We need a small four-axis delta picking robot, hung from a frame over a belt. It's for packers of sweets, cosmetics and small parts who have no room for a big cell. They buy through our dealers, so a dealer's fitter must be able to change worn joints and moving cables on site with hand tools, and set the arms true again afterwards. Plan on 150 a year. We have our own mills, lathes, saws and assembly benches. Foundries, sheet-metal and laser shops, moulders, forges, extruders, rubber cutters, printers, heat treaters, coaters and board houses are all within reach.

It must carry 0.5 kg at 150 m/s² over a working circle of 360 mm and at least 70 mm of height, all of it within 650 mm below the frame. I want 150 picks a minute over a 305 mm stroke with 25 mm lifts, half a turn of the tool each way, and repeatability of 0.1 mm. Robots hang side by side, so nothing may swing outside a 750 mm circle. Two people lift it into place: 28 kg at most. The halls are dusty with some splashing, so IP54.

The frame has three M12 bolts on a 240 mm circle and is open 160 mm across the middle. Our grippers and cups fix with four M3 on a 22 mm circle, centre on a 12 mm spigot, are clocked by a 3 mm pin on the same circle, and take vacuum through a central M5 port. Controller and amplifiers stay in our separate cabinet, on single-phase 220 V, 0.8 kW on average. The arms mustn't drop when power goes, and a fitter must be able to free them by hand while the control supply is on.

## Design

**What the pick asks of the arms**

The tool sees 0.5 × 150 = 75 N sideways, and 80 N downward with the weight. The robot also has to throw its own platform about. I allow 0.45 kg for that and 0.3 kg for the lower half of the six forearm bars. With the payload, 1.25 kg moves at 150 m/s², which takes 188 N.

The far, low edge of the working space settles the lengths. With shoulders 140 mm from the centre and platform balls at 49 mm, the shoulder-to-ball distance there is 507 mm. A 120 mm arm with 400 mm bars reaches it, but only by folding to 99° below level, under the base. With 180 mm arms, the space needs 13° up to 78° down. I set the stops for 35° up and 85° down. The bars lean sideways by asin(180/400) = 27°, and the joints allow 37°.

**Where the fourth motor goes**

A motor on the base would need a telescopic shaft to the platform. Over this space the shaft stretches from 349 to 465 mm and leans 27°, with two universal joints adding play to the tool angle. It would also take the middle of the base, where I want the wiring. So a hollow-shaft NEMA 11 stepper stands on the platform and drives the flange directly. Its 0.22 kg costs 33 N of the 188 N, which I accept. Vacuum enters through a rotary elbow on top and runs down the shaft to the M5 port.

At 0.1 Nm a tool of 0.00015 kg m² gets 667 rad/s², or half a turn in 0.14 s before counting the rotor. An absolute encoder knows the angle at power-up, so the axis needs no homing.

**Shoulder drives**

In the middle of the space, a move straight toward one arm puts two thirds of the 188 N on that arm's bars. Their horizontal share is 0.63, so the pair carries 198 N, and the shoulder feels 198 × 0.97 × 0.18 = 35 Nm. Arm, bars and rotor must be accelerated too. I estimate 53 Nm in the middle and 66 Nm at the edge, still to be tested.

A 400 W servo gives 1.27 Nm rated and 3.8 Nm peak. Through 10:1 the peak is 36 Nm, gone before the rotor has been accelerated. Through a 20:1 planetary at 94 % it is 71 Nm, with 24 Nm rated. At 6,000 rpm the arm turns at 1,800°/s and the elbow moves at 5.7 m/s, which gives the platform more than 6 m/s along the stroke. The reducer's two output bearings carry the arm, but aren't shown to last: the bars' 230 N across the elbow puts 230 × 180/10 = 4.1 kN on each, about what a 40 × 52 × 7 bearing bears at rest. A reducer with a stronger output bearing, or an outer support, is needed. Each servo has a spring-applied brake and a multi-turn encoder that needs no battery.

The arm is 7075, 20 mm deep and 14 mm thick, and thins to 10 mm for the last 70 mm to the elbow, where the bars swing past and a key must reach the upper tie's screws. Peak torque puts 71/0.18 = 394 N on the elbow, and the bars' sideways lean can add some 230 N across it. Where the arm leaves its hub, they bend it to 61 + 51 = 112 MPa, and where it has thinned, to 41 + 48 = 89 MPa. The cable saddle's two screw holes sit on the centre line, where the torque hardly bends the arm. The sideways bending is 41 MPa there; with a notch factor of 2.8 and the torque's small share I get about 130 MPa at their edges. The load reverses, and 7075 lasts only at about 160 MPa when bent to and fro. An arm 10 mm thick, with a slot to lighten it and holes beside the slot, would see 90 + 130 = 220 MPa even before the notch effect, and a breaking arm could hit someone. The stronger arm weighs 40 g more, which costs its shoulder about 0.15 Nm. Its fatigue life is still to be tested. Seven M5 screws of class 12.9 hold it by friction: 7 × 8,500 N × 0.1 × 15.75 mm = 94 Nm. A 20 mm spigot centres the arm, and a dowel in a slot only clocks it.

**Twelve ball joints without coil springs**

The usual coil springs between paired bars flutter and wear their hooks at this pace. I make the bars themselves the springs. Each is 7075, 10 × 7 mm, and two ties per pair bow it inward by 0.3 mm. At a tie the bar gives 95 N/mm, so the polymer cups press on their 12 mm balls with 25 to 30 N and follow their own wear. Buckling load is π² × 71,000 × 286/400² = 1,250 N, against an estimated 365 N in the hardest move.

Carbon tubes would be lighter, but their length would depend on a gluing jig. I mill both cup seats of a bar in one set-up, so all six come out equally long, and the platform stays level.

**Base, brackets and covers**

A 20 mm steel plate carries everything. The three M12 bolts pass through 45 mm posts into it. Its three lobes stay within 196 mm of the centre, because a raised arm passes the level of the underside just beyond 200 mm. Each drive hangs on a 16 mm steel bracket that sits in a 3 mm pocket. One dowel places it, a second in a slot aims it, and three M8 hold it. Plate and brackets are laser-cut blanks, milled where they mate.

Each drive needs a closed cover. Folded sheet would have seams to seal at every corner. At 450 a year a die-casting tool isn't earned, so I sand-cast the covers in A356 with 4 mm walls and one degree of taper. Three bare pads set the gasket's squeeze and earth the cover.

Most of the other metal pieces are milled from bar or plate or turned, which suits 150 robots a year; the wiring can is sawn from tube, and the plates that close it are laser-cut. The arms, tie plates and platform are 7075, while studs, elbow shafts and tool flange are stainless. The cups and tie bushes are turned acetal. Motors, reducers, connectors, glands and fasteners are bought.

**Leads that a dealer can change**

Two receptacles and the air union sit on top, below the frame's 160 mm opening. Under the plate hangs a 140 mm can with an interface board and a service lid. The shoulder leads leave through split glands, so finished plugs pass the ports first and the glands close afterwards. The lid carries the brake release button.

Only two 3.2 mm cables and a 4 mm tube move. They run past one shoulder, over a saddle, round the elbow and through two clamps on a bar. Every holder opens. The cables plug in at the board and at the tool motor, so they can be replaced without soldering.

**Order of building**

Posts, can, connector plate and board go onto the base first, then the brackets, reducers and servos. Each cover gasket is a closed ring, so it slips over the motor before the motor is plugged in. Then come covers and arms, while the platform is finished on the bench. The first bar snaps onto its arm and takes the platform; the others follow, and each pair is tied before the next goes on. The moving leads and the service lid are last. To set an arm true, its upper edge is brought up against a 6 mm gauge pin in the bracket, 18° down. To reach a worn joint, a fitter opens two ties (and both clamps, on the bar with the leads) and unsnaps the bar; the old cup is then pushed out and a new one pressed in with a small vice.

**Check against the brief**

- Working space: met. It is 360 mm across and 80 mm high, with its lowest point 577 mm below the frame.
- Swing circle: met, about 660 mm with the arms level. Mass: met, 24.3 kg.
- 0.5 kg at 150 m/s²: to be tested. The estimate of 66 Nm leaves only 5 Nm below the drive's peak. The added weight of a stronger, sealed tool motor must come out of these too, and 0.1 kg on the platform already takes 35 × 15/188 = 2.8 Nm.
- 150 picks a minute: to be tested. At 5 m/s, strokes and lifts take about 0.29 s of the 0.4 s. With full payload at 150 m/s², the strokes alone ask 53 × √(0.13/0.4) = 30 Nm rms of a shoulder rated at 24 Nm, so a gentler motion or a larger servo must be worked out.
- Half a turn each way: met in travel; doing it within a pick needs a stronger tool motor and is then to be tested.
- 0.1 mm repeatability: to be tested. Reducer backlash decides it: 0.1 mm at the elbow is 1.9 arcminutes, so a limit must be agreed with the maker. At rest, the platform's weight should hold the gears on one flank.
- IP54: not met yet. The tool motor and its small plugs aren't bought sealed, so both must be, or sit under a hood, sealed at the turning shaft too, whose weight the shoulders must then carry. The whole robot is then to be tested.
- 220 V: met. 0.8 kW average: to be tested.
- Frame and tool faces: met, with M12 on 240 mm, connectors within 152 mm, M3 and pin on 22 mm, a 12 mm recess and an M5 port. Release by button: met, with 24 V present. Holding without power: not shown, as the brake's holding torque isn't given; it must be checked against the hanging weight.
- Service on site with hand tools: met.

Some weak spots remain. The upper tie can meet the arm when arm and bars fold to between 37° and 47°, depending on side swing. The controller must keep 48°, as a bar swung fully aside also passes close to the arm's thin end; the working space needs no less than 60°. In hard moves the cups ease out by their 0.05 mm play and seat again before rest. The stop screws won't survive a crash at full speed, so the amplifiers must brake first. In case they don't, buffered stops that catch an arm at full speed must replace the screws. The working space leaves them 22° above. The 7° below are too few: stopped in them, the rotor (about 0.00004 kg m²) would add 65 Nm to the motor's 71 Nm, and the arm's screws hold 94 Nm, so the lower stop must move further down. Even above, 71 + 21 = 92 Nm is too near that, so the arm's joint must hold more. The buffers' size and the shock on the reducer have to be worked out. A full payload must sit within 1.5 mm of the tool axis at full acceleration, since 0.75 kg mm × 150 m/s² already asks 0.11 Nm of a 0.14 Nm motor, and the drag of a shaft seal comes on top. The 0.03 Nm left takes 0.25 s over half a turn, and a pick has two in 0.4 s, so a stronger tool motor is needed; you have yet to agree to the 1.5 mm.

The model that follows still has the plain stop screws and the weak, unsealed tool motor. Please don't let any robot go out to your dealers until both are put right, the shoulders' bearings, motors, brakes and arm screws are settled, and the arms have stood their fatigue test.

design.py (build123d, millimetres) builds the pieces and their assembly, and ends with product, the parts list, where each made piece names the folder of its shop programs. Its other words: bodies: what moves as one, the first standing still; joins: how the copies of a body hold; joints: a tree, each at 0 in the pose drawn; loops: pins that close a linkage; couples: gears, screws, belts and cables; cables: drawn only; order: each copy with the way it comes from, and how far; show: about six seconds of the product at work; stands: false if it is held, hung or bolted down; mounted: what a wall, door or bench holds; yearly: how many are made in a year; spec: the ratings, loads, sizes and flows of such a product; drives: what moves each axis; tools: tool points with their payload. Part 1 of 3:

FILE: design.py
"""Four-axis delta picking robot: 360 mm working diameter, 0.5 kg payload, hung from a ceiling frame."""

import math

from build123d import *


# ---- Skeleton
STATIONS = (0, 120, 240)
SHOULDER_R, ARM_L, BAR_L, PLATFORM_R = 140, 180, 400, 49
PLATFORM_Z = FLANGE_DROP = 27  # from the platform's balls down to the tool face
BALL_Y = 21  # half the spacing of a pair of balls
DROOP = 1.5
ARM_UP, ARM_DOWN, SIDE_SWING = 35, 85, 37  # the stop screws stand 0.7 beyond each end
ELBOW_R = SHOULDER_R + ARM_L * math.cos(math.radians(DROOP))
BAR_SLOPE = math.degrees(math.acos((ELBOW_R - PLATFORM_R) / BAR_L))
ELBOW_Z = PLATFORM_Z + BAR_L * math.sin(math.radians(BAR_SLOPE))
SHOULDER_Z = ELBOW_Z + ARM_L * math.sin(math.radians(DROOP))

# ---- Screws and fits
PITCH = {2.5: 0.45, 3: 0.5, 4: 0.7, 5: 0.8, 6: 1, 8: 1.25, 12: 1.75, 25: 1.5}
CLEAR = {2.5: 2.7, 3: 3.4, 4: 4.5, 5: 5.5, 8: 9, 12: 13.5}
CAP_HEAD = {2.5: (4.5, 2), 3: (5.5, 2.5), 4: (7, 3), 5: (8.5, 4), 8: (13, 6)}  # ISO 4762: head, key
DRILL_POINT = 140
LEAD = 0.3  # lead-in chamfer of small seats
SLIP, PRESS, DOWEL_PRESS = 0.03, 0.09, 0.02  # off a located shaft; on a pressed polymer bush; off the reamer for a pressed pin
DOWEL_SLOT = (1, 0.02)  # a slot for a dowel that only clocks a piece: its length and its width over the dowel's diameter
LOCK_WASHER, CABLE_GRIP = (7, 4.3, 0.5), 0.6  # serrated, M4, pressed flat; how much a grommet's bore is under its cable
GASKET_T, GASKET_GAP = 1, 0.8  # free and squeezed
GASKET_BORE, GASKET_NOTCH, RING_GASKET_BORE = 87, 8.4, 126

# ---- Base plate and posts
PLATE_T, PLATE_EDGE, PLATE_UNDER = 20, 0.4, 56  # its underside above the shoulder axes
LOBE_END, LOBE_FRONT, LOBE_TIP, LOBE_BACK, LOBE_SLANT = 193.5, 4, 35, 90, 30
WAIST_R, LOBE_BACK_R, LOBE_FRONT_R, LOBE_TIP_R = 100, 100, 4, 12
POCKET_DEPTH, POCKET_PLAY, RELIEF_D, RELIEF_IN = 3, 0.1, 6, 1.5
WELL_D, RECESS_D, RECESS_DEPTH = 116, 154, 3  # wiring well and seat of the connector plate
WELL_DEPTH, WELL_HOLE_D, PLATE_EARTH_AT = 10, 96, (0, 53)  # its narrower lower half leaves a ledge for the earth screw
WELL_PCD, WELL_SCREWS, WELL_TURN, WELL_THREAD = 139, 6, 30, 9
CAN_SEAT_D, CAN_SEAT_DEPTH, CAN_CBORE = 140.6, 2, (8, 4.5)  # the seat is masked and stays bare
POST_D, POST_H, POST_R, POST_ANGLE, POST_EDGE = 53, 45, 120, 24.3, 1
POST_SPIGOT_D, POST_SPIGOT_H, POST_SEAT_DEPTH, CEILING_BOLT = 30, 1.5, 2, 12
POST_SCREW_R, POST_THREAD, POST_CBORE, BRACKET_CBORE = 19.5, 10, (10, 8), (14, 8.5)

# ---- Bracket, seen from the arm: x outward, y up
BRACKET_W, BRACKET_T, BRACKET_FRONT = 100, 16, 8  # its front face behind the arm's middle plane
BRACKET_TOP = PLATE_UNDER + POCKET_DEPTH
BRACKET_KNEE, BRACKET_FOOT, BRACKET_FOOT_W = 30, 56, 10
BRACKET_BACK = BRACKET_FRONT + BRACKET_T
BRACKET_SCREW_X, BRACKET_DOWEL_X = (-36, 0, 36), (-18, 18)
BRACKET_THREAD, DOWEL_D, DOWEL_DEPTH = 14, 6, 10.2
STOPS = ((44.5, 57.5), (45.5, -107))  # radius and angle of the upper and the lower stop screw
STOP_THREAD = 12
MASTER_AT, MASTER_DEPTH = (42, 0), 8  # 6 H7 for a gauge pin: the arm is zeroed with its upper edge on it, 18 degrees down
COVER_SCREW_R, COVER_SCREW_ANGLES, COVER_CBORE = 50, (30, 150, 270), (10, 5.3)

# ---- Cover, from its rim along z; x toward the robot's middle, y up
COVER_FLAT, COVER_CORNER_R, COVER_L, COVER_TAPER = 48.5, 8, 209, 1
COVER_ROOF, COVER_RIDGE_R, COVER_EDGE_R = 10, 40, 2
COVER_WALL, COVER_BOSS_R, COVER_BOSS_L, COVER_THREAD = 4, 5.6, 16, 11
COVER_PAD_D = 8  # a bare pad on each boss bears on the bracket: it sets the gasket's squeeze and earths the cover
NOTCH_W, NOTCH_H, NOTCH_SQUEEZE, GROMMET_LIP = 24, 32, 0.4, 1.5  # open toward the rim, so that the cover slides off its cables
PORT_ANGLE, PORT_LEVEL = 25, 4  # the ray from the robot's middle on which they run to the junction can, and its height
MOTOR_LEADS = ((7, 3.5), (5, -4.5))  # power and encoder cable: diameter, and height above that ray

# ---- Reducer: planetary, size 64 with flange output; z from its mounting face toward the motor
RATIO_IN, RATIO_OUT, RING_D = 5, 4, 48
PILOT_D, PILOT_L, RED_FLANGE_D, RED_FLANGE_T, RED_BODY_D, RED_BODY_END = 64, 13, 86, 4, 60, 42
RED_PCD, RED_SCREWS, RED_TURN, RED_THREAD = 79, 8, 22.5, 10
OUT_D, OUT_PCD, OUT_HOLES, OUT_RECESS_D, OUT_DOWEL_D, OUT_THREAD = 40, 31.5, 8, 20, 5, 12  # ISO 9409-1-31.5 pattern
OUT_DOWEL_DEPTH = 6
OUT_BEARING, OUT_BEARING_Z, SEAL_T = (40, 52, 7), (-7, 3), 5
STAGE_OUT_Z, STAGE_IN_Z = (14, 26), (30, 39)
IN_BEARING, IN_BEARING_Z = (20, 32, 7), 43
HUB_D, HUB_Z, HUB_SCREW_AT = 32, (51, 63), (11, 57)
MOTOR_FACE = 74

# ---- Servo: 400 W, 60 mm frame; z from its flange toward the encoder
SERVO_W, SERVO_FLANGE_T, SERVO_PILOT, SERVO_PCD, SERVO_SHAFT = 60, 8, (50, 3), 70, (14, 30)
SERVO_JOINTS, SERVO_BORE, AIR_GAP_D = (13, 68, 102, 122), 54, 28
FRONT_BEARING, FRONT_BEARING_Z, REAR_BEARING, REAR_BEARING_Z = (15, 35, 11), 1, (10, 26, 8), 69
STACK_Z, BRAKE_Z, CODE_DISC_Z = (20, 61), (80, 83, 100), 107
SOCKET, PLUG, POWER_SOCKET_Z, ENCODER_SOCKET_Z = (2, 9, 14), (9, 13, 20), 85, 111

# ---- Upper arm: x along it, y up, z away from the bracket
ARM_T, ARM_DEPTH, ARM_HUB_D, ARM_BLEND_R = 10, 20, 45, 35
ARM_SPIGOT_H, ARM_SLOT_DEPTH = 3, 6.3  # the spigot centres the arm; the reducer's dowel clocks it in a blind slot
ARM_FRONT, ARM_RAMP = 9, (90, 110)  # the front face, from the middle plane; it slopes down to leave ARM_T where the bars swing past and the upper tie's screws go in
SADDLE_X, SADDLE_SCREW_X = 67.5, 4.5  # the saddle's screws stand on the centre line, where the shoulder's torque hardly bends the arm
CAP_T, CAP_EDGE, CAP_CBORE = 8, 0.5, (9.5, 5)
CAP_PILOT_D, CAP_PILOT_H, CAP_GAP, CAP_GROOVE = 10, 1.5, 0.1, (21, 42, 5.5)
ELBOW_BORE, ELBOW_CONE = 9, (16, 12)

# ---- Ball joints
BALL_D, STUD_REACH, STUD_NECK_D, STUD_COLLAR = 12, 10.5, 8, (11.5, 1.5)
STUD_FLATS, STUD_FLATS_Z = 7, (2.5, 6)
STUD_ROOT_R = 1  # the neck is bent to and fro in every move, so it runs into the collar with a radius
STUD_THREAD, STUD_L, STUD_RELIEF = 6, 9, (4.6, 2)
CUP_D, CUP_STEP, CUP_NOSE_D, CUP_MOUTH, CUP_PLAY = 14, 5, 10, (5.5, 9.4), PRESS + 0.05  # pressing it in leaves a running play, which the bar's spring takes up
CUP_LIP, CUP_BELT, CUP_RELIEF = -1, 2.8, 0.2  # the seat is a belt across the ball's equator, with room for grease above it
LUG_W = 2 * (BALL_Y - STUD_REACH)

# ---- Forearm bar: x from ball to ball, z outward from the ball centres
BAR_W, BAR_INNER, BAR_OUTER, EYE_D, EYE_BLEND_R = 10, -0.5, 6.5, 17, 10
TIE_X, BULGE_R, BULGE_BLEND_R, BAR_EDGE = 35, 5, 8, 0.4
TIE_W, TIE_T, TIE_SCREW_Y, TIE_BOSS_D = 10, 4.5, 10, 8
PIN_D, PIN_L, PIN_PLAY = 4, 16, 0.15  # pressing the bush in closes it to 0.06
BUSH_D, BUSH_FLANGE, BUSH_DEPTH = 7, (10, 0.5), 3.4
TIE_GAP = BAR_W + 2 * BUSH_FLANGE[1] + 0.2
# The bars are the joints' springs: the ties bow each bar inward by 0.3 (95 N/mm at a tie), so that it presses
# both cups on with 25 N and follows their wear. The bars are drawn straight, a little into balls and bushes.
PIN_OUT, TIE_SHORT = 0.25, 0.1  # the pins outside the cups' line, and each end of a tie short of the balls' line
TIE_PITCH, BAR_Y = 2 * (BALL_Y - TIE_SHORT), BALL_Y - PIN_OUT

# ---- Cable holders on the third arm
CABLE_STATION, TOOL_CABLE_D, TUBE_D = 2, 3.2, 4
CLAMP_X, CLAMP_L, CLAMP_W, CLAMP_SEAM, CLAMP_EAR, CLAMP_TOP, CLAMP_CAP_T = (70, 330), 8, 21, 10.5, 12, 16, 3
CLAMP_SCREW_Y, CLAMP_GRIP, CLAMP_CBORE, CLAMP_CHANNEL = 8, 0.2, (5, 1.5), BAR_W + 0.1
CLAMP_WINDOW, LINER_T = (11.4, 5), 0.6  # a slit sleeve in each clamp's window grips the leads and keeps them from chafing
SADDLE, SADDLE_EDGE, SADDLE_TROUGH, SADDLE_THREAD = (16, 18, 15), 2, (11, 4), 6.8
TUNNEL_D, TUNNEL_Z, CABLE_TIE = 3.2, 9.5, (2.5, 1)  # a cable tie through the saddle holds the leads in its trough
TOOL_LEADS = ((TUBE_D, -3.2), (TOOL_CABLE_D, 0.4), (TOOL_CABLE_D, 3.6))  # tube, motor cable and encoder cable: diameter, and place across the holders
PORT_LEADS = [(d, 1.5 * y) for d, y in TOOL_LEADS]  # in their gland

# ---- Platform and axis 4: the platform's z from the plane of the balls, the motor's from its mounting face
LUG_R, PLATFORM_T, PLATFORM_FLAT, PLATFORM_BLEND_R, LUG_BLEND_R = 10, 8, 23.5, 15, 3.5
PLATFORM_TOP = PLATFORM_T - LUG_R
NEMA_W, NEMA_CORNER, NEMA_PILOT, NEMA_SCREWS, NEMA_CBORE = 28, 3, (22, 2), 23, (5, 3)  # NEMA 11 face
NEMA_JOINTS, NEMA_NOTCH, NEMA_BOLT_HEAD = (7.5, 43.5, 50.5, 69), (6, 2.2), (4, 1.4)
NEMA_BOX, NEMA_BOX_Z = (9.5, 22, 13.5), (35.5, 63, 68)  # the terminal box: height, width at its root and at its front
TOOL_PLUG, TOOL_PLUG_AT, TOOL_PLUG_NOSE = (6, 6), (17.5, 4.2), (4.5, 7)
NEMA_BEARING, NEMA_BEARING_Z = (8, 16, 5), (1, 44)
SHAFT_D, SHAFT_BORE, SHAFT_Z, SHAFT_FLAT = 8, 4.2, (-15, 78), 3.5
FLANGE_D, FLANGE_T, FLANGE_NECK_D, FLANGE_L, SET_SCREW_Z = 29, 4, 17, 19, 14.2
FLANGE_PCD, FLANGE_PORT, ORING, ORING_SEAT_D, ORING_GAP = 22, 5, (5, 1), 7.1, 0.8
FLANGE_RECESS, FLANGE_PIN_D, FLANGE_PIN_ANGLE = (12, 2), 3, 180  # both H7: they centre and clock the tool, as in ISO 9409-1
FLANGE_STOP = FLANGE_DROP + PLATFORM_TOP + SHAFT_Z[0]  # the shoulder that the shaft's end stands on
FLANGE_FLOOR = FLANGE_STOP - ORING_GAP
SET_SCREW_ANGLES, NECK_HOLE = (0, 90), 18
SWIVEL_D, SWIVEL_Z, SWIVEL_REACH, SWIVEL_SEAL = 13.5, 18, 24, (7.5, 1)

# ---- Junction can, service lid, interface board and connector plate
CAN_D, CAN_T, CAN_L, CAN_PCD, CAN_SCREWS, CAN_THREAD = 140, 12, 75, 132, 6, 11
CAN_FLOOR = PLATE_UNDER + CAN_SEAT_DEPTH - CAN_L  # its lower end, from the shoulder axes
CAN_RING, CAN_GROOVE = (118, 2), (118.6, 124, 1.5)  # an O-ring in each end, so that the screws clamp metal to metal
TOOL_PORT_ANGLE = STATIONS[CABLE_STATION] + PORT_ANGLE - 60
CAN_PORTS = [a + PORT_ANGLE for a in STATIONS] + [TOOL_PORT_ANGLE]
PORT_FACE_R, PORT_FACE_D, GLAND_THREAD, GLAND_L, GLAND_H, GLAND_FLATS = 67, 36, 25, 11, 18, 30
BOARD_W, BOARD_Y, BOARD_CUT, BOARD_T, BOARD_CORNER_R, BOARD_HOLE = 84, (1, 48), 16, 1.6, 3, 3.2
STANDOFF_D, STANDOFF_L, STANDOFF_THREAD, STANDOFF_SPOTS = 4.2, 25, 9, [(-36, 7), (36, 7), (-20, 40), (20, 40)]
HEADERS = {"supply": (19, 7), "motor in": (-3, 7), "motor out": (-3, 17), "encoder in": (-22, 7), "encoder out": (-22, 17), "button": (34, 24),
           "brake 1": (11, 42), "brake 2": (-11, 42), "brake 3": (0, 42)}
LID_T, CONNECTOR_PLATE_D, SERVICE_LID_D, LUG_T, LUG_L, HEADER_H = 3, 152, 146, 0.8, 13, 7
POWER_AT, SIGNAL_AT, UNION_AT, EARTH_AT = (30, 25), (30, 155), (37, 90), (14, 90)  # radius and angle on the connector plate
BUTTON_AT, LID_EARTH_AT = (32, 325), (40, 85)  # on the service lid
RECEPTACLE_D, RECEPTACLE_L, RECEPTACLE_FLAT, UNION_D, UNION_L, TAB_L, EARTH_D = 28, 16, 13, 12, 14, 5, 4
POWER_KEY, SIGNAL_KEY = 0, 90  # each receptacle's keyway against its pins, so that neither takes the other's plug
PANEL_H, PANEL_PLAY = 9, 0.3

UP = (Align.CENTER, Align.CENTER, Align.MIN)


def polar(radius, angle):
    return radius * math.cos(math.radians(angle)), radius * math.sin(math.radians(angle))


def circle_of(diameter, count, start=0):
    return [polar(diameter / 2, start + 360 * k / count) for k in range(count)]


def at_stations(points):
    """Points given for the first station, repeated at all three."""
    return [polar(math.hypot(x, y), a + math.degrees(math.atan2(y, x))) for a in STATIONS for x, y in points]


def near(shapes, points, within=0.5):
    """The vertices that lie at the given points."""
    return [v for v in shapes if any(math.dist((v.X, v.Y), p) < within for p in points)]


def half_section(*points):
    """The (radius, z) outline of a turned piece, to be revolved about z."""
    return Plane.XZ * Face(Wire.make_polygon([(r, z, 0) for r, z in points]))


def rod(diameter, z0, z1, bore=0):
    """The half section of a plain rod or ring."""
    return half_section((bore / 2, z0), (diameter / 2, z0), (diameter / 2, z1), (bore / 2, z1))


def tap_drill_depth(size, thread):
    return thread + 1.6 * PITCH[size]


def blind_hole(size, depth, drill, drilled):
    """A tapped or reamed hole down from z = 0, with the drill's run-on and point."""
    point = drill / 2 / math.tan(math.radians(DRILL_POINT / 2))
    section = half_section((0, 0), (size / 2, 0), (size / 2, -depth), (drill / 2, -depth), (drill / 2, -drilled), (0, -drilled - point))
    return Solid.revolve(section, 360, Axis.Z)


def tapped(size, thread):
    return blind_hole(size, thread, size - PITCH[size], tap_drill_depth(size, thread))


def reamed(size, depth):
    return blind_hole(size, depth, size - 0.2, depth + 0.6)


def dowel_slot(diameter, centre, angle):
    """It points at the round fit that it is paired with, and takes up the error in their distance."""
    return Pos(*centre) * SlotOverall(*[diameter + over for over in DOWEL_SLOT], rotation=angle, mode=Mode.PRIVATE)


def on_top(z, points):
    return [Pos(x, y, z) for x, y in points]


def underneath(z, points):
    return [Pos(x, y, z) * Rot(180, 0, 0) for x, y in points]


def rims(part, diameter, *heights):
    """The circular edges of that diameter at those heights."""
    return [e for e in part.edges().filter_by(GeomType.CIRCLE) if abs(2 * e.radius - diameter) < 1e-3 and any(abs(e.arc_center.Z - z) < 1e-3 for z in heights)]


# ---- Hole patterns that two pieces share
BRACKET_MID = BRACKET_FRONT + BRACKET_T / 2
POST_SPOTS = at_stations([polar(POST_R, POST_ANGLE)])
POST_SCREW_SPOTS = at_stations([polar(POST_R + side * POST_SCREW_R, POST_ANGLE) for side in (-1, 1)])
POST_HOLE_SPOTS = circle_of(2 * POST_SCREW_R, 2)
BRACKET_SCREW_SPOTS = at_stations([(SHOULDER_R + x, BRACKET_MID) for x in BRACKET_SCREW_X])
BRACKET_DOWEL_SPOTS = at_stations([(SHOULDER_R + x, BRACKET_MID) for x in BRACKET_DOWEL_X])
DOWEL_HOLE_SPOTS, DOWEL_SLOT_SPOTS = BRACKET_DOWEL_SPOTS[::2], BRACKET_DOWEL_SPOTS[1::2]  # the inner dowel places a bracket, the outer one aims it
RELIEF_SPOTS = [(SHOULDER_R + i * (BRACKET_W / 2 - RELIEF_IN), BRACKET_MID + j * (BRACKET_T / 2 - RELIEF_IN)) for i, j in ((-1, -1), (1, -1), (1, 1), (-1, 1))]
LID_SPOTS, CAN_SPOTS = circle_of(WELL_PCD, WELL_SCREWS, WELL_TURN), circle_of(CAN_PCD, CAN_SCREWS, PORT_ANGLE + 30)
REDUCER_SPOTS = circle_of(RED_PCD, RED_SCREWS, RED_TURN)
COVER_SPOTS = [polar(COVER_SCREW_R, a) for a in COVER_SCREW_ANGLES]
STOP_SPOTS = [polar(*stop) for stop in STOPS]
OUT_DOWEL_SPOT, *OUT_SCREW_SPOTS = circle_of(OUT_PCD, OUT_HOLES, 90)
SERVO_SPOTS = circle_of(SERVO_PCD, 4, 45)
SADDLE_SPOTS = [(-SADDLE_SCREW_X, 0), (SADDLE_SCREW_X, 0)]
ARM_HOLE_SPOTS = [(SADDLE_X + x, y) for x, y in SADDLE_SPOTS]
BALL_SPOTS, PIN_X = [(0, 0), (BAR_L, 0)], (TIE_X, BAR_L - TIE_X)
CLAMP_SPOTS = [(0, -CLAMP_SCREW_Y), (0, CLAMP_SCREW_Y)]
NEMA_SPOTS = circle_of(NEMA_SCREWS * math.sqrt(2), 4, 45)
NEMA_PLATFORM_SPOTS = circle_of(NEMA_SCREWS * math.sqrt(2), 4, 45 + STATIONS[CABLE_STATION])
FLANGE_SPOTS = circle_of(FLANGE_PCD, 4, 45)
FLANGE_PIN_SPOT = polar(FLANGE_PCD / 2, FLANGE_PIN_ANGLE)
TOOL_PLUG_SPOTS = [(TOOL_PLUG_AT[0], side * TOOL_PLUG_AT[1]) for side in (1, -1)]
HANGER_SPOTS = [(x, -y) for x, y in STANDOFF_SPOTS]  # the board hangs face down


# ---- Base
def plate_outline():
    """Three lobes in a pinwheel: the straight back of each runs into the front of the next."""
    waist = ((LOBE_BACK + LOBE_FRONT / 2) / math.cos(math.radians(30)), LOBE_FRONT)
    back = (LOBE_END - (LOBE_BACK - LOBE_TIP) / math.tan(math.radians(LOBE_SLANT)), LOBE_BACK)
    corners = {waist: WAIST_R, (LOBE_END, LOBE_FRONT): LOBE_FRONT_R, (LOBE_END, LOBE_TIP): LOBE_TIP_R, back: LOBE_BACK_R}
    with BuildSketch() as outline:
        Polygon(*at_stations(corners), align=None)
        for corner, radius in corners.items():
            fillet(near(outline.vertices(), at_stations([corner])), radius)
    return outline.sketch


def plate_slots():
    return [dowel_slot(DOWEL_D, centre, angle) for centre, angle in zip(DOWEL_SLOT_SPOTS, STATIONS)]


def make_base_plate():
    slots = plate_slots()
    with BuildPart() as plate:
        extrude(plate_outline(), PLATE_T)
        chamfer(plate.faces().filter_by(Plane.XY).edges(), PLATE_EDGE)
        with BuildSketch():
            with PolarLocations(0, len(STATIONS)):
                with Locations((SHOULDER_R, BRACKET_MID)):
                    Rectangle(BRACKET_W + 2 * POCKET_PLAY, BRACKET_T + 2 * POCKET_PLAY)
            with Locations(*at_stations(RELIEF_SPOTS)):
                Circle(RELIEF_D / 2)
        extrude(amount=POCKET_DEPTH, mode=Mode.SUBTRACT)
        for slot in slots:
            extrude(slot, POCKET_DEPTH + DOWEL_DEPTH, mode=Mode.SUBTRACT)
            chamfer(plate.edges(Select.LAST).group_by(Axis.Z)[0], LEAD)
        with Locations((0, 0, PLATE_T)):
            CounterBoreHole(WELL_D / 2, RECESS_D / 2, RECESS_DEPTH, WELL_DEPTH)
        Hole(WELL_HOLE_D / 2)
        Cylinder(CAN_SEAT_D / 2, CAN_SEAT_DEPTH, align=UP, mode=Mode.SUBTRACT)
        with Locations(PLATE_EARTH_AT):
            Hole(EARTH_D / 2)
        with Locations(*on_top(PLATE_T - RECESS_DEPTH, CAN_SPOTS)):
            CounterBoreHole(CLEAR[4] / 2, CAN_CBORE[0] / 2, CAN_CBORE[1])
        with Locations(*on_top(PLATE_T, BRACKET_SCREW_SPOTS)):
            CounterBoreHole(CLEAR[8] / 2, BRACKET_CBORE[0] / 2, BRACKET_CBORE[1])
        with Locations(*underneath(POCKET_DEPTH, DOWEL_HOLE_SPOTS)):
            add(reamed(DOWEL_D, DOWEL_DEPTH), mode=Mode.SUBTRACT)
        with Locations(*on_top(PLATE_T, POST_SPOTS)):
            CounterBoreHole(CEILING_BOLT / 2, POST_SPIGOT_D / 2, POST_SEAT_DEPTH)
        with Locations(*on_top(PLATE_T, POST_SCREW_SPOTS)):
            add(tapped(5, POST_THREAD), mode=Mode.SUBTRACT)
        with Locations(*on_top(PLATE_T - RECESS_DEPTH, LID_SPOTS)):
            add(tapped(4, WELL_THREAD), mode=Mode.SUBTRACT)
        chamfer(rims(plate, RECESS_D, PLATE_T) + rims(plate, BRACKET_CBORE[0], PLATE_T) + rims(plate, CAN_SEAT_D, 0), PLATE_EDGE)
        chamfer(rims(plate, POST_SPIGOT_D, PLATE_T) + [e for e in rims(plate, DOWEL_D, POCKET_DEPTH) if e.is_closed], LEAD)
    return plate.part


def make_post():
    """A spacer: the ceiling frame's bolt passes through it into the base plate. Two screws from above keep it on and from turning."""
    r, spigot, bore = POST_D / 2, POST_SPIGOT_D / 2 - SLIP, CLEAR[CEILING_BOLT] / 2
    with BuildPart() as post:
        revolve(half_section((bore, -POST_SPIGOT_H), (spigot - LEAD, -POST_SPIGOT_H), (spigot, LEAD - POST_SPIGOT_H), (spigot, 0), (r, 0), (r, POST_H - POST_EDGE), (r - POST_EDGE, POST_H), (bore, POST_H)))
        with Locations(*on_top(POST_H, POST_HOLE_SPOTS)):
            CounterBoreHole(CLEAR[5] / 2, POST_CBORE[0] / 2, POST_CBORE[1])
    return post.part


def bracket_outline():
    right = [(BRACKET_FOOT_W / 2, -BRACKET_FOOT), (BRACKET_W / 2, -BRACKET_KNEE), (BRACKET_W / 2, BRACKET_TOP)]
    with BuildSketch() as outline:
        Polygon(*right, *[(-x, y) for x, y in reversed(right)], align=None)
    return outline.sketch


def make_bracket():
    """The back face, which takes the reducer and the cover, is z = 0."""
    top_edge = Location(Plane((0, BRACKET_TOP, BRACKET_T / 2), x_dir=(1, 0, 0), z_dir=(0, 1, 0)))
    with BuildPart() as bracket:
        extrude(bracket_outline(), BRACKET_T)
        Hole(PILOT_D / 2)
        chamfer(rims(bracket, PILOT_D, 0), 2 * LEAD)
        with Locations(*on_top(BRACKET_T, COVER_SPOTS)):
            CounterBoreHole(CLEAR[5] / 2, COVER_CBORE[0] / 2, COVER_CBORE[1])
        with Locations(*on_top(BRACKET_T, STOP_SPOTS)):
            add(tapped(8, STOP_THREAD), mode=Mode.SUBTRACT)
        with Locations(*on_top(BRACKET_T, [MASTER_AT])):
            add(reamed(DOWEL_D, MASTER_DEPTH), mode=Mode.SUBTRACT)
        with Locations(*underneath(0, REDUCER_SPOTS)):
            add(tapped(4, RED_THREAD), mode=Mode.SUBTRACT)
        with Locations(*[top_edge * Pos(x, 0) for x in BRACKET_SCREW_X]):
            add(tapped(8, BRACKET_THREAD), mode=Mode.SUBTRACT)
        with Locations(*[top_edge * Pos(x, 0) for x in BRACKET_DOWEL_X]):
            add(reamed(DOWEL_D, DOWEL_DEPTH), mode=Mode.SUBTRACT)
    return bracket.part


def cover_flat(z):
    return COVER_FLAT - z * math.tan(math.radians(COVER_TAPER))


def cover_section(z, inset=0):
    with BuildSketch(Plane.XY.offset(z)) as section:
        RegularPolygon(cover_flat(z) - inset, 6, major_radius=False, rotation=30)
        fillet(section.vertices(), COVER_CORNER_R - inset)
    return section.sketch


def cover_body(inset=0, start=0):
    """The cover's outside, or with an inset the room in it: a tapered hexagon that ends in a shallow roof."""
    ridge, span = COVER_L - inset, 1.5 * COVER_FLAT
    eaves = ridge - span * math.tan(math.radians(COVER_ROOF))
    with BuildPart() as body:
        loft([cover_section(start, inset), cover_section(COVER_L + 1, inset)], ruled=True)
        with BuildSketch(Plane.YZ) as roof:
            Polygon((-span, start - 1), (span, start - 1), (span, eaves), (0, ridge), (-span, eaves), align=None)
            fillet(near(roof.vertices(), [(0, ridge)]), COVER_RIDGE_R - inset)
        extrude(amount=span, both=True, mode=Mode.INTERSECT)
        fillet([e for e in body.edges() if e.bounding_box().min.Z > eaves and abs((e % 0.5).X) < 0.99], COVER_EDGE_R)
    return body.part


def cover_room(start=0):
    """The room in the cover, less the three screw bosses in its corners."""
    with BuildPart() as room:
        add(cover_body(COVER_WALL, start))
        for x, y in COVER_SPOTS:
            with Locations((x, y, start)):
                Cylinder(COVER_BOSS_R, COVER_BOSS_L - start, align=UP, mode=Mode.SUBTRACT)
    return room.part


def make_cover():
    with BuildPart() as cover:
        add(cover_body())
        add(cover_room(-1), mode=Mode.SUBTRACT)
        with Locations(*underneath(0, COVER_SPOTS)):
            Cylinder(COVER_PAD_D / 2, GASKET_GAP, align=UP)
        with Locations(*underneath(-GASKET_GAP, COVER_SPOTS)):
            add(tapped(5, COVER_THREAD), mode=Mode.SUBTRACT)
        with Locations((COVER_FLAT, PORT_LEVEL, 0)):
            Box(4 * COVER_WALL, NOTCH_W, NOTCH_H, align=UP, mode=Mode.SUBTRACT)
    return cover.part


def gasket_outline():
    """The cover's rim, notched round its three pads."""
    with BuildSketch() as outline:
        add(cover_section(0))
        with PolarLocations(COVER_SCREW_R + GASKET_NOTCH / 2, len(COVER_SCREW_ANGLES), COVER_SCREW_ANGLES[0]):
            SlotCenterToCenter(GASKET_NOTCH, GASKET_NOTCH, mode=Mode.SUBTRACT)
    return outline.sketch


def make_cover_gasket():
    with BuildPart() as gasket:
        extrude(gasket_outline(), GASKET_T)
        Hole(GASKET_BORE / 2)
    return gasket.part


# ---- Junction can and its two lids
def can_port(angle):
    """A gland's seat on the can's outside: z points out, and y up."""
    return Rot(0, 0, angle) * Pos(PORT_FACE_R, 0, PORT_LEVEL - CAN_FLOOR) * Rot(0, 90, 90)


def make_can():
    """A length of tube, open to the service lid below and to the wiring well above. The leads' plugs pass through its four ports."""
    inner, outer, depth = CAN_GROOVE
    with BuildPart() as can:
        revolve(rod(CAN_D, 0, CAN_L, CAN_D - 2 * CAN_T))
        for z in (0, CAN_L - depth):
            revolve(rod(outer, z, z + depth, inner), mode=Mode.SUBTRACT)
        with Locations(*underneath(0, CAN_SPOTS), *on_top(CAN_L, CAN_SPOTS)):
            add(tapped(4, CAN_THREAD), mode=Mode.SUBTRACT)
        with Locations(*[can_port(angle) for angle in CAN_PORTS]):
            Cylinder(PORT_FACE_D / 2, CAN_T, align=UP, mode=Mode.SUBTRACT)
            Cylinder(GLAND_THREAD / 2, 2 * CAN_T, mode=Mode.SUBTRACT)
    return can.part


def make_ring_gasket():
    with BuildPart() as gasket:
        revolve(rod(CONNECTOR_PLATE_D, 0, GASKET_T, RING_GASKET_BORE))
        with Locations(*LID_SPOTS):
            Hole(CLEAR[4] / 2)
    return gasket.part


def receptacle_section(play=0):
    """A flat keeps the receptacle from turning with its plug's ring."""
    with BuildSketch() as section:
        Circle((RECEPTACLE_D + play) / 2)
        with Locations((0, RECEPTACLE_FLAT + (play + RECEPTACLE_D) / 2)):
            Rectangle(RECEPTACLE_D, RECEPTACLE_D, mode=Mode.SUBTRACT)
    return section.sketch


def make_connector_plate():
    with BuildPart() as plate:
        Cylinder(CONNECTOR_PLATE_D / 2, LID_T, align=UP)
        with BuildSketch():
            with Locations(polar(*POWER_AT), polar(*SIGNAL_AT)):
                add(receptacle_section(PANEL_PLAY))
        extrude(amount=LID_T, mode=Mode.SUBTRACT)
        for spots, diameter in ((LID_SPOTS, CLEAR[4]), (HANGER_SPOTS, STANDOFF_D), ([polar(*UNION_AT)], UNION_D + PANEL_PLAY), ([polar(*EARTH_AT)], EARTH_D)):
            with Locations(*spots):
                Hole(diameter / 2)
    return plate.part


def make_service_lid():
    """Faces the operator, and carries the brake release button."""
    with BuildPart() as lid:
        Cylinder(SERVICE_LID_D / 2, LID_T, align=UP)
        for spots, diameter in ((CAN_SPOTS, CLEAR[4]), ([polar(*BUTTON_AT)], UNION_D + PANEL_PLAY), ([polar(*LID_EARTH_AT)], EARTH_D)):
            with Locations(*spots):
                Hole(diameter / 2)
    return lid.part


def make_interface_board():
    w, (y0, y1) = BOARD_W / 2, BOARD_Y
    with BuildPart() as board:
        with BuildSketch() as outline:
            Polygon((-w, y0), (w, y0), (w, y1 - BOARD_CUT), (w - BOARD_CUT, y1), (BOARD_CUT - w, y1), (-w, y1 - BOARD_CUT), align=None)
            fillet(outline.vertices(), BOARD_CORNER_R)
        extrude(amount=BOARD_T)
        with Locations(*STANDOFF_SPOTS):
            Hole(BOARD_HOLE / 2)
    return board.part


# ---- Upper arm
def arm_outline():
    with BuildSketch() as outline:
        Circle(ARM_HUB_D / 2)
        with Locations((ARM_L / 2, 0)):
            SlotCenterToCenter(ARM_L, ARM_DEPTH)
        fillet([v for v in outline.vertices() if 0 < v.X < ARM_HUB_D / 2 - 1], ARM_BLEND_R)
    return outline.sketch


def arm_slot():
    return dowel_slot(OUT_DOWEL_D, OUT_DOWEL_SPOT, 90)


def make_upper_arm():
    slot = Pos(0, 0, -ARM_T / 2) * arm_slot()
    with BuildPart() as arm:
        extrude(Pos(0, 0, (ARM_FRONT - ARM_T / 2) / 2) * arm_outline(), (ARM_FRONT + ARM_T / 2) / 2, both=True)
        with BuildSketch(Plane.XZ):
            Polygon((ARM_RAMP[0], ARM_FRONT), (ARM_RAMP[1], ARM_T / 2), (2 * ARM_L, ARM_T / 2), (2 * ARM_L, ARM_FRONT), align=None)
        extrude(amount=ARM_DEPTH, both=True, mode=Mode.SUBTRACT)
        with Locations((ARM_L, 0)):
            Hole(ELBOW_BORE / 2)
        revolve(rod(OUT_RECESS_D - SLIP, -ARM_T / 2 - ARM_SPIGOT_H, 0))
        revolve(rod(CAP_PILOT_D - 2 * SLIP, 0, ARM_FRONT + CAP_PILOT_H))
        Hole(5 / 2)
        for spots, diameter in ((OUT_SCREW_SPOTS, CLEAR[5]), (ARM_HOLE_SPOTS, CLEAR[2.5])):
            with Locations(*spots):
                Hole(diameter / 2)
        extrude(slot, ARM_SLOT_DEPTH, mode=Mode.SUBTRACT)
        chamfer(arm.edges(Select.LAST).group_by(Axis.Z)[0], LEAD)
        chamfer(rims(arm, OUT_RECESS_D - SLIP, -ARM_T / 2 - ARM_SPIGOT_H) + rims(arm, ELBOW_BORE, -ARM_T / 2, ARM_T / 2) + rims(arm, CAP_PILOT_D - 2 * SLIP, ARM_FRONT + CAP_PILOT_H), LEAD)
    return arm.part


def make_hub_cap():
    """Hides the arm's screws in a ring groove; its screw clamps it on the top of the arm's pilot."""
    inner, outer, depth = CAP_GROOVE
    with BuildPart() as cap:
        Cylinder(ARM_HUB_D / 2, CAP_T, align=UP)
        chamfer(rims(cap, ARM_HUB_D, CAP_T), CAP_EDGE)
        with Locations((0, 0, CAP_T)):
            CounterBoreHole(CLEAR[5] / 2, CAP_CBORE[0] / 2, CAP_CBORE[1])
        revolve(rod(outer, 0, depth, inner), mode=Mode.SUBTRACT)
        revolve(rod(CAP_PILOT_D, 0, CAP_PILOT_H - CAP_GAP), mode=Mode.SUBTRACT)
        chamfer(rims(cap, CAP_PILOT_D, 0), LEAD)
    return cap.part


CONE_H = (LUG_W - ARM_T) / 2
ELBOW_SHANK_L = ARM_T + CONE_H - 0.3


def make_elbow_shaft():
    """Tapped through for two ball studs; the second stud draws the collar against the arm."""
    r, shank = STUD_THREAD / 2, (ELBOW_BORE - SLIP) / 2
    with BuildPart() as shaft:
        revolve(half_section((r, -ELBOW_SHANK_L), (shank - LEAD, -ELBOW_SHANK_L), (shank, LEAD - ELBOW_SHANK_L), (shank, 0), (ELBOW_CONE[0] / 2, 0), (ELBOW_CONE[0] / 2, 1), (ELBOW_CONE[1] / 2, CONE_H), (r, CONE_H)))
    return shaft.part


def make_elbow_collar():
    r = ELBOW_BORE / 2
    with BuildPart() as collar:
        revolve(half_section((r, LEAD), (r + LEAD, 0), (ELBOW_CONE[0] / 2, 0), (ELBOW_CONE[0] / 2, 1), (ELBOW_CONE[1] / 2, CONE_H), (r, CONE_H)))
    return collar.part


def make_ball_stud():
    """z = 0 is the face that bears on the lug."""
    r, relief, collar = STUD_THREAD / 2, STUD_RELIEF[0] / 2, STUD_COLLAR[0] / 2
    with BuildPart() as stud:
        revolve(half_section((0, -STUD_L), (relief, -STUD_L), (r, r - relief - STUD_L), (r, -STUD_RELIEF[1]), (relief, -STUD_RELIEF[1]), (relief, 0), (collar, 0), (collar, STUD_COLLAR[1]), (STUD_NECK_D / 2, STUD_COLLAR[1]), (STUD_NECK_D / 2, STUD_REACH), (0, STUD_REACH)))
        fillet(stud.edges().filter_by(GeomType.CIRCLE).filter_by_position(Axis.Z, STUD_COLLAR[1], STUD_COLLAR[1]).sort_by(SortBy.RADIUS)[0], STUD_ROOT_R)
        with Locations((0, 0, STUD_REACH)):
            Sphere(BALL_D / 2)
        with Locations(*[(0, side * (STUD_FLATS + 2) / 2, STUD_FLATS_Z[0]) for side in (-1, 1)]):
            Box(BALL_D, 2, STUD_FLATS_Z[1] - STUD_FLATS_Z[0], align=UP, mode=Mode.SUBTRACT)
    return stud.part


# ---- Forearm
def bar_outline():
    with BuildSketch() as outline:
        with Locations((BAR_L / 2, 0)):
            Rectangle(BAR_L, BAR_W)
        with Locations(*BALL_SPOTS):
            Circle(EYE_D / 2)
        fillet([v for v in outline.vertices() if abs(abs(v.Y) - BAR_W / 2) < 1e-3], EYE_BLEND_R)
    return outline.sketch


def bar_side():
    """The bar seen along its tie pins, x along it and y outward, with a bulge round each pin."""
    with BuildSketch() as side:
        with Locations((BAR_L / 2, (BAR_INNER + BAR_OUTER) / 2)):
            Rectangle(BAR_L + 2 * EYE_D, BAR_OUTER - BAR_INNER)
        with Locations(*[(x, 0) for x in PIN_X]):
            Circle(BULGE_R)
        fillet([v for v in side.vertices() if 0 < v.X < BAR_L and abs(v.Y - BAR_INNER) < 1e-3], BULGE_BLEND_R)
    return side.sketch


def make_forearm_bar():
    with BuildPart() as bar:
        extrude(bar_outline(), BAR_W, both=True)
        extrude(Plane.XZ * bar_side(), EYE_D, both=True, mode=Mode.INTERSECT)
        chamfer(bar.edges().group_by(Axis.Z)[-1], BAR_EDGE)
        chamfer([e for e in bar.edges() if e.bounding_box().max.Z < BAR_INNER + 1e-3 and e.bounding_box().size.X > 1e-3], BAR_EDGE)
        with Locations(*underneath(BAR_INNER, BALL_SPOTS)):
            CounterBoreHole(CUP_NOSE_D / 2, CUP_D / 2, CUP_STEP - BAR_INNER)
        chamfer(rims(bar, CUP_D, BAR_INNER), LEAD)
        with Locations(*[Pos(x, 0, PIN_OUT) * Rot(90, 0, 0) for x in PIN_X]):
            Hole((PIN_D - DOWEL_PRESS) / 2)
    return bar.part


def cup_seat():
    """The (radius, z) corners of the cup's inside: its lip, the top of the belt, the foot of the relief, and the throat."""
    ball, mouth = (BALL_D + CUP_PLAY) / 2, CUP_MOUTH[0] / 2
    belt, relief = math.sqrt(ball**2 - CUP_BELT**2), ball + CUP_RELIEF
    return (math.sqrt(ball**2 - CUP_LIP**2), CUP_LIP), (belt, CUP_BELT), (belt, math.sqrt(relief**2 - belt**2)), (mouth, math.sqrt(relief**2 - mouth**2))


def make_ball_cup():
    """The seat's centre is the origin. The lip, toward -z, snaps over the ball and holds the bar until its ties are on."""
    ball, r, nose = (BALL_D + CUP_PLAY) / 2, (CUP_D + PRESS) / 2, CUP_NOSE_D / 2 - SLIP
    lip, belt, relief, throat = cup_seat()
    with BuildPart() as cup:
        with BuildSketch(Plane.XZ):
            with BuildLine():
                Polyline(lip, (r, CUP_LIP), (r, CUP_STEP - LEAD), (r - LEAD, CUP_STEP), (nose, CUP_STEP), (nose, BAR_OUTER), (CUP_MOUTH[1] / 2, BAR_OUTER), (throat[0], throat[1] + LEAD), throat)
                RadiusArc(throat, relief, ball + CUP_RELIEF)
                Line(relief, belt)
                RadiusArc(belt, lip, ball)
            make_face()
        revolve()
    return cup.part


def tie_outline():
    with BuildSketch() as outline:
        SlotCenterToCenter(TIE_PITCH, TIE_W)
    return outline.sketch


def make_tie_plate():
    """Two of them face each other: the screw through one's boss is tapped into the other."""
    with BuildPart() as plate:
        extrude(tie_outline(), TIE_T)
        with Locations((TIE_SCREW_Y, 0, -TIE_GAP)):
            Cylinder(TIE_BOSS_D / 2, TIE_GAP, align=UP)
        with GridLocations(TIE_PITCH, 0, 2, 1):
            Hole(BUSH_D / 2)
        chamfer(rims(plate, BUSH_D, 0), LEAD)
        for x, diameter in ((TIE_SCREW_Y, CLEAR[4]), (-TIE_SCREW_Y, 4)):
            with Locations((x, 0)):
                Hole(diameter / 2)
    return plate.part


def make_tie_bush():
    """Closed at its outer end; z = 0 is the flange's face against the tie plate. Its lead-in draws the bar's pin in."""
    r, (flange, thick) = (BUSH_D + PRESS) / 2, BUSH_FLANGE
    with BuildPart() as bush:
        revolve(half_section((0, -thick), (flange / 2, -thick), (flange / 2, 0), (r, 0), (r, TIE_T - LEAD), (r - LEAD, TIE_T), (0, TIE_T)))
        revolve(rod(PIN_D + PIN_PLAY, -thick, BUSH_DEPTH - thick), mode=Mode.SUBTRACT)
        chamfer(rims(bush, PIN_D + PIN_PLAY, -thick), LEAD)
    return bush.part


def clamp_outline():
    """Seen along the bar, y across it: the body up to the seam, with the lower half of the window."""
    foot = BAR_INNER + CLAMP_GRIP
    with BuildSketch() as outline:
        with Locations((0, foot)):
            Rectangle(CLAMP_W, CLAMP_SEAM - foot, align=(Align.CENTER, Align.MIN))
        with Locations((0, CLAMP_SEAM)):
            SlotOverall(*CLAMP_WINDOW, mode=Mode.SUBTRACT)
    return outline.sketch


def make_cable_clamp():
    """Straddles the bar, in the bar's own frame. Two screws draw the cap under it and the strap over it together."""
    with BuildPart() as clamp:
        extrude(Plane.YZ * clamp_outline(), CLAMP_L / 2, both=True)
        with Locations((0, 0, BAR_INNER)):
            Box(CLAMP_L, CLAMP_CHANNEL, BAR_OUTER - BAR_INNER, align=UP, mode=Mode.SUBTRACT)
        with Locations(*CLAMP_SPOTS):
            Hole(CLEAR[2.5] / 2)
    return clamp.part


def strap_outline():
    w = CLAMP_W / 2
    with BuildSketch() as outline:
        with BuildLine():
            Polyline((-w, CLAMP_EAR), (-w, CLAMP_SEAM), (w, CLAMP_SEAM), (w, CLAMP_EAR))
            ThreePointArc((w, CLAMP_EAR), (0, CLAMP_TOP), (-w, CLAMP_EAR))
        make_face()
        with Locations((0, CLAMP_SEAM)):
            SlotOverall(*CLAMP_WINDOW, mode=Mode.SUBTRACT)
    return outline.sketch


def make_clamp_strap():
    """The arched upper half of the window: with it off, finished leads are laid in."""
    with BuildPart() as strap:
        extrude(Plane.YZ * strap_outline(), CLAMP_L / 2, both=True)
        with Locations(*on_top(CLAMP_SEAM, CLAMP_SPOTS)):
            Hole(2.5 / 2)
    return strap.part


def make_clamp_liner():
    """A round sleeve, as it lies pressed into the window."""
    with BuildPart() as liner:
        with BuildSketch(Plane.YZ):
            with Locations((0, CLAMP_SEAM)):
                SlotOverall(*[size + PRESS for size in CLAMP_WINDOW])
                SlotOverall(*[size - 2 * LINER_T for size in CLAMP_WINDOW], mode=Mode.SUBTRACT)
        extrude(amount=CLAMP_L / 2, both=True)
    return liner.part


def make_clamp_cap():
    with BuildPart() as cap:
        Box(CLAMP_L, CLAMP_W, CLAMP_CAP_T, align=UP)
        with Locations(*CLAMP_SPOTS):
            Hole(CLEAR[2.5] / 2)
        with BuildSketch(Plane.XY.offset(CLAMP_CAP_T)):
            with Locations(*[(x, 1.5 * y) for x, y in CLAMP_SPOTS]):
                SlotCenterToCenter(CLAMP_SCREW_Y, CLAMP_CBORE[0], rotation=90)
        extrude(amount=-CLAMP_CBORE[1], mode=Mode.SUBTRACT)
    return cap.part


def make_cable_saddle():
    with BuildPart() as saddle:
        Box(*SADDLE, align=UP)
        chamfer(saddle.edges().filter_by(Axis.X).group_by(Axis.Z)[-1], SADDLE_EDGE)
        with BuildSketch(Plane.YZ):
            with Locations((0, SADDLE[2])):
                SlotOverall(*SADDLE_TROUGH)
        extrude(amount=SADDLE[0], both=True, mode=Mode.SUBTRACT)
        with Locations(Pos(0, 0, TUNNEL_Z) * Rot(90, 0, 0)):
            Hole(TUNNEL_D / 2)
        with Locations(*underneath(0, SADDLE_SPOTS)):
            add(tapped(2.5, SADDLE_THREAD), mode=Mode.SUBTRACT)
    return saddle.part


def make_cable_tie():
    """As it lies through the saddle and over the leads, with its head at the side."""
    (width, thick), side, top = CABLE_TIE, SADDLE[1] / 2, SADDLE[2]
    right = [(side, TUNNEL_Z + thick / 2), (side, top - SADDLE_EDGE), (side - SADDLE_EDGE, top), (TUBE_D, top + TUBE_D / 2)]
    with BuildPart() as tie:
        with BuildSketch(Plane.YZ):
            loop = Polygon(*right, *[(-y, z) for y, z in reversed(right)], align=None)
            offset(amount=thick)
            add(loop, mode=Mode.SUBTRACT)
        extrude(amount=width / 2, both=True)
        with Locations((0, side + 2, TUNNEL_Z + 1)):
            Box(width + 2, 4, 4)
    return tie.part


# ---- Platform and tool flange
def platform_outline():
    root = 2 * PLATFORM_FLAT - LUG_W / 2 * math.sqrt(3)
    tip, half = PLATFORM_R + LUG_R, LUG_W / 2
    with BuildSketch() as outline:
        Polygon(*at_stations([(root, -half), (tip, -half), (tip, half), (root, half)]), align=None)
        fillet(near(outline.vertices(), at_stations([(root, -half), (root, half)])), PLATFORM_BLEND_R)
    return outline.sketch


def platform_side():
    """One arm of the platform seen along its studs: the web and its round lug."""
    with BuildSketch() as side:
        with Locations((PLATFORM_R / 2, PLATFORM_TOP - PLATFORM_T / 2)):
            Rectangle(PLATFORM_R, PLATFORM_T)
        with Locations((PLATFORM_R, 0)):
            Circle(LUG_R)
        fillet([v for v in side.vertices() if v.X > 0 and abs(v.Y - PLATFORM_TOP) < 1e-3], LUG_BLEND_R)
    return side.sketch


def make_platform():
    with BuildPart() as platform:
        extrude(Pos(0, 0, -LUG_R) * platform_outline(), PLATFORM_T)
        with PolarLocations(PLATFORM_R + LUG_R, len(STATIONS)):
            Box(2 * LUG_R, 2 * LUG_W, 4 * LUG_R, mode=Mode.SUBTRACT)
        for angle in STATIONS:
            extrude(Rot(0, 0, angle) * (Plane.XZ * platform_side()), LUG_W / 2, both=True)
        with PolarLocations(PLATFORM_R, len(STATIONS)):
            Cylinder(STUD_THREAD / 2, 2 * LUG_W, rotation=(90, 0, 0), mode=Mode.SUBTRACT)
        with Locations((0, 0, PLATFORM_TOP)):
            CounterBoreHole(NECK_HOLE / 2, NEMA_PILOT[0] / 2, NEMA_PILOT[1] + 0.2)
        chamfer(rims(platform, NEMA_PILOT[0], PLATFORM_TOP), LEAD)
        with Locations(*underneath(-LUG_R, NEMA_PLATFORM_SPOTS)):
            CounterBoreHole(CLEAR[2.5] / 2, NEMA_CBORE[0] / 2, NEMA_CBORE[1])
    return platform.part

def make_tool_flange():
    """The tool face is z = 0: a centring recess, a pin hole, four M3 and a central M5 vacuum port."""
    r, neck, bore = FLANGE_D / 2, FLANGE_NECK_D / 2, SHAFT_D / 2
    with BuildPart() as flange:
        revolve(half_section((FLANGE_PORT / 2, 0), (r - LEAD, 0), (r, LEAD), (r, FLANGE_T), (neck, FLANGE_T), (neck, FLANGE_L), (bore + LEAD, FLANGE_L), (bore, FLANGE_L - LEAD), (bore, FLANGE_STOP), (FLANGE_PORT / 2, FLANGE_STOP)))
        revolve(rod(ORING_SEAT_D, FLANGE_FLOOR, FLANGE_STOP), mode=Mode.SUBTRACT)
        revolve(rod(FLANGE_RECESS[0], 0, FLANGE_RECESS[1]), mode=Mode.SUBTRACT)
        chamfer(rims(flange, FLANGE_RECESS[0], 0), LEAD)
        with Locations(*FLANGE_SPOTS):
            Hole(3 / 2)
        with Locations(FLANGE_PIN_SPOT):
            Hole(FLANGE_PIN_D / 2)
        with Locations(*[Rot(0, 0, a) * Pos(0, 0, SET_SCREW_Z) * Rot(0, 90, 0) for a in SET_SCREW_ANGLES]):
            Cylinder(3 / 2, FLANGE_NECK_D, align=UP, mode=Mode.SUBTRACT)
    return flange.part


# ---- Bought: the reducer. Its gears are drawn at their pitch circles, its planets ride without spinning, and each bearing is one ring
OUT_FACE = ARM_T / 2 - BRACKET_BACK
SUN_IN_D, SUN_OUT_D = RING_D / (RATIO_IN - 1), RING_D / (RATIO_OUT - 1)
MESH = 0.2  # off a planet's diameter; half of it is drawn between two pitch circles
OUT_BACK_SPOTS = [(-x, y) for x, y in OUT_SCREW_SPOTS]


def make_ring(diameter, bore, length):
    with BuildPart() as ring:
        revolve(rod(diameter, 0, length, bore))
    return ring.part


def make_bearing(bore, diameter, width):
    with BuildPart() as bearing:
        revolve(rod(diameter, 0, width, bore + SLIP))
        for z in (0, width - 0.4):
            revolve(rod(0.75 * diameter + 0.25 * bore, z, z + 0.4, 0.25 * diameter + 0.75 * bore), mode=Mode.SUBTRACT)
    return bearing.part


def make_output_seal():
    """A radial lip seal, drawn free: its rim presses into the bore and its lip onto the output."""
    rim, lip = OUT_BEARING[1] / 2 + 0.3, OUT_D / 2 - 0.4
    with BuildPart() as seal:
        revolve(half_section((lip + 1, 0), (rim, 0), (rim, SEAL_T), (rim - 1.5, SEAL_T), (rim - 1.5, 1.5), (lip + 2, 1.5), (lip + 2, SEAL_T - 0.5), (lip + 0.6, SEAL_T - 0.5), (lip, SEAL_T - 1.5)))
    return seal.part


def make_reducer_housing():
    with BuildPart() as housing:
        revolve(rod(PILOT_D - SLIP, -PILOT_L, 0))
        revolve(rod(RED_FLANGE_D, 0, RED_FLANGE_T))
        revolve(rod(RED_BODY_D, RED_FLANGE_T, RED_BODY_END))
        chamfer(rims(housing, PILOT_D - SLIP, -PILOT_L), 2 * LEAD)
        Hole(RING_D / 2)
        revolve(rod(OUT_BEARING[1], -PILOT_L, OUT_BEARING_Z[0] + OUT_BEARING[2]), mode=Mode.SUBTRACT)
        revolve(rod(OUT_BEARING[1], OUT_BEARING_Z[1], STAGE_OUT_Z[0] - 1), mode=Mode.SUBTRACT)
        with Locations(*REDUCER_SPOTS):
            Hole(CLEAR[4] / 2)
    return housing.part


def planet_spots(sun):
    return circle_of((RING_D + sun) / 2, 3, 90)


def make_reducer_output():
    """The output flange is the second stage's planet carrier."""
    with BuildPart() as carrier:
        revolve(rod(OUT_D, OUT_FACE, STAGE_OUT_Z[0]))
        revolve(rod(RING_D - 3, OUT_BEARING_Z[1] + OUT_BEARING[2], STAGE_OUT_Z[0]))
        with Locations(*on_top(STAGE_OUT_Z[0], planet_spots(SUN_OUT_D))):
            Cylinder(2.5, STAGE_OUT_Z[1] - STAGE_OUT_Z[0], align=UP)
        revolve(rod(OUT_RECESS_D, OUT_FACE, OUT_FACE + 6), mode=Mode.SUBTRACT)
        with Locations(*on_top(OUT_FACE, OUT_BACK_SPOTS)):
            Cylinder(5 / 2, OUT_THREAD, align=UP, mode=Mode.SUBTRACT)
        with Locations(*on_top(OUT_FACE, [OUT_DOWEL_SPOT])):
            Cylinder(OUT_DOWEL_D / 2, OUT_DOWEL_DEPTH, align=UP, mode=Mode.SUBTRACT)
    return carrier.part


def make_planet(sun, stage):
    return make_ring((RING_D - sun) / 2 - MESH, 5, stage[1] - stage[0] - 1)


def make_reducer_carrier():
    """The first stage's planet carrier, with the second stage's sun."""
    with BuildPart() as carrier:
        revolve(rod(SUN_OUT_D, STAGE_OUT_Z[0] + 0.1, STAGE_IN_Z[0]))
        revolve(rod(RING_D - 0.1, STAGE_OUT_Z[1] + 0.5, STAGE_IN_Z[0]))
        with Locations(*on_top(STAGE_IN_Z[0], planet_spots(SUN_IN_D))):
            Cylinder(2.5, STAGE_IN_Z[1] - STAGE_IN_Z[0], align=UP)
    return carrier.part


HUB_SCREW = Pos(HUB_SCREW_AT[0], -4, HUB_SCREW_AT[1]) * Rot(90, 0, 0)  # its head's seat; the key comes from below


def make_reducer_input():
    """The first sun on its slit clamp hub."""
    with BuildPart() as hub:
        revolve(rod(SUN_IN_D, STAGE_IN_Z[0] + 0.1, STAGE_IN_Z[1] + 1))
        revolve(rod(IN_BEARING[0], STAGE_IN_Z[1] + 1, HUB_Z[0]))
        revolve(rod(HUB_D, *HUB_Z))
        revolve(rod(SERVO_SHAFT[0], MOTOR_FACE - SERVO_SHAFT[1] - 0.5, HUB_Z[1]), mode=Mode.SUBTRACT)
        with Locations((HUB_D / 2, 0, HUB_Z[0])):
            Box(HUB_D, 1.5, HUB_Z[1] - HUB_Z[0], align=UP, mode=Mode.SUBTRACT)
        with Locations(HUB_SCREW):
            Cylinder(4 / 2, 2 * HUB_D, mode=Mode.SUBTRACT)
            Cylinder(CLEAR[4] / 2, 8, mode=Mode.SUBTRACT)
            Cylinder(4, HUB_D, align=UP, mode=Mode.SUBTRACT)
    return hub.part


def servo_square():
    with BuildSketch() as square:
        RectangleRounded(SERVO_W, SERVO_W, 5)
    return square.sketch


def make_motor_adapter():
    with BuildPart() as adapter:
        extrude(Pos(0, 0, HUB_Z[0]) * servo_square(), MOTOR_FACE - HUB_Z[0])
        revolve(rod(RED_BODY_D, RED_BODY_END, HUB_Z[0]))
        Hole(IN_BEARING[1] / 2 - 2)
        revolve(rod(IN_BEARING[1], IN_BEARING_Z, HUB_Z[0]), mode=Mode.SUBTRACT)
        revolve(rod(HUB_D + 8, IN_BEARING_Z + IN_BEARING[2], MOTOR_FACE), mode=Mode.SUBTRACT)
        revolve(rod(SERVO_PILOT[0], MOTOR_FACE - SERVO_PILOT[1] - 1, MOTOR_FACE), mode=Mode.SUBTRACT)
        with Locations(*on_top(MOTOR_FACE, SERVO_SPOTS)):
            Hole(5 / 2, 12)
        with Locations(HUB_SCREW):
            Cylinder(4, SERVO_W, align=UP, mode=Mode.SUBTRACT)
    return adapter.part


# ---- Bought: the servo
def servo_octagon(z):
    with BuildSketch(Plane.XY.offset(z)) as octagon:
        Rectangle(SERVO_W, SERVO_W)
        Rectangle(SERVO_W - 1, SERVO_W - 1, rotation=45, mode=Mode.INTERSECT)
    return octagon.sketch


SOCKET_Y = 6.5  # the power socket lies above the axis, the encoder's below it


def make_servo_flange():
    with BuildPart() as flange:
        extrude(servo_square(), SERVO_FLANGE_T)
        extrude(servo_octagon(0), SERVO_JOINTS[0])
        revolve(rod(SERVO_PILOT[0] - SLIP, -SERVO_PILOT[1], 0))
        Hole(FRONT_BEARING[0] / 2 + 0.5)
        revolve(rod(FRONT_BEARING[1], FRONT_BEARING_Z, SERVO_JOINTS[0]), mode=Mode.SUBTRACT)
        with Locations(*SERVO_SPOTS):
            Hole(CLEAR[5] / 2)
    return flange.part


def make_servo_frame():
    with BuildPart() as frame:
        extrude(servo_octagon(SERVO_JOINTS[0]), SERVO_JOINTS[1] - SERVO_JOINTS[0])
        Hole(SERVO_BORE / 2, SERVO_JOINTS[2])
    return frame.part


def make_brake_housing():
    with BuildPart() as housing:
        extrude(servo_octagon(SERVO_JOINTS[1]), SERVO_JOINTS[2] - SERVO_JOINTS[1])
        Hole(REAR_BEARING[0] / 2 + 1, SERVO_JOINTS[3])
        revolve(rod(REAR_BEARING[1], SERVO_JOINTS[1], REAR_BEARING_Z + REAR_BEARING[2]), mode=Mode.SUBTRACT)
        revolve(rod(SERVO_BORE, BRAKE_Z[0], BRAKE_Z[2]), mode=Mode.SUBTRACT)
        with Locations((SERVO_W / 2, SOCKET_Y, POWER_SOCKET_Z)):
            Box(2 * SOCKET[0], *SOCKET[1:])
    return housing.part


def make_encoder_cap():
    with BuildPart() as cap:
        extrude(servo_octagon(SERVO_JOINTS[2]), SERVO_JOINTS[3] - SERVO_JOINTS[2])
        chamfer(cap.edges().group_by(Axis.Z)[-1], 2)
        revolve(rod(SERVO_BORE, SERVO_JOINTS[2], SERVO_JOINTS[3] - 2.5), mode=Mode.SUBTRACT)
        with Locations((SERVO_W / 2, -SOCKET_Y, ENCODER_SOCKET_Z)):
            Box(2 * SOCKET[0], *SOCKET[1:])
    return cap.part
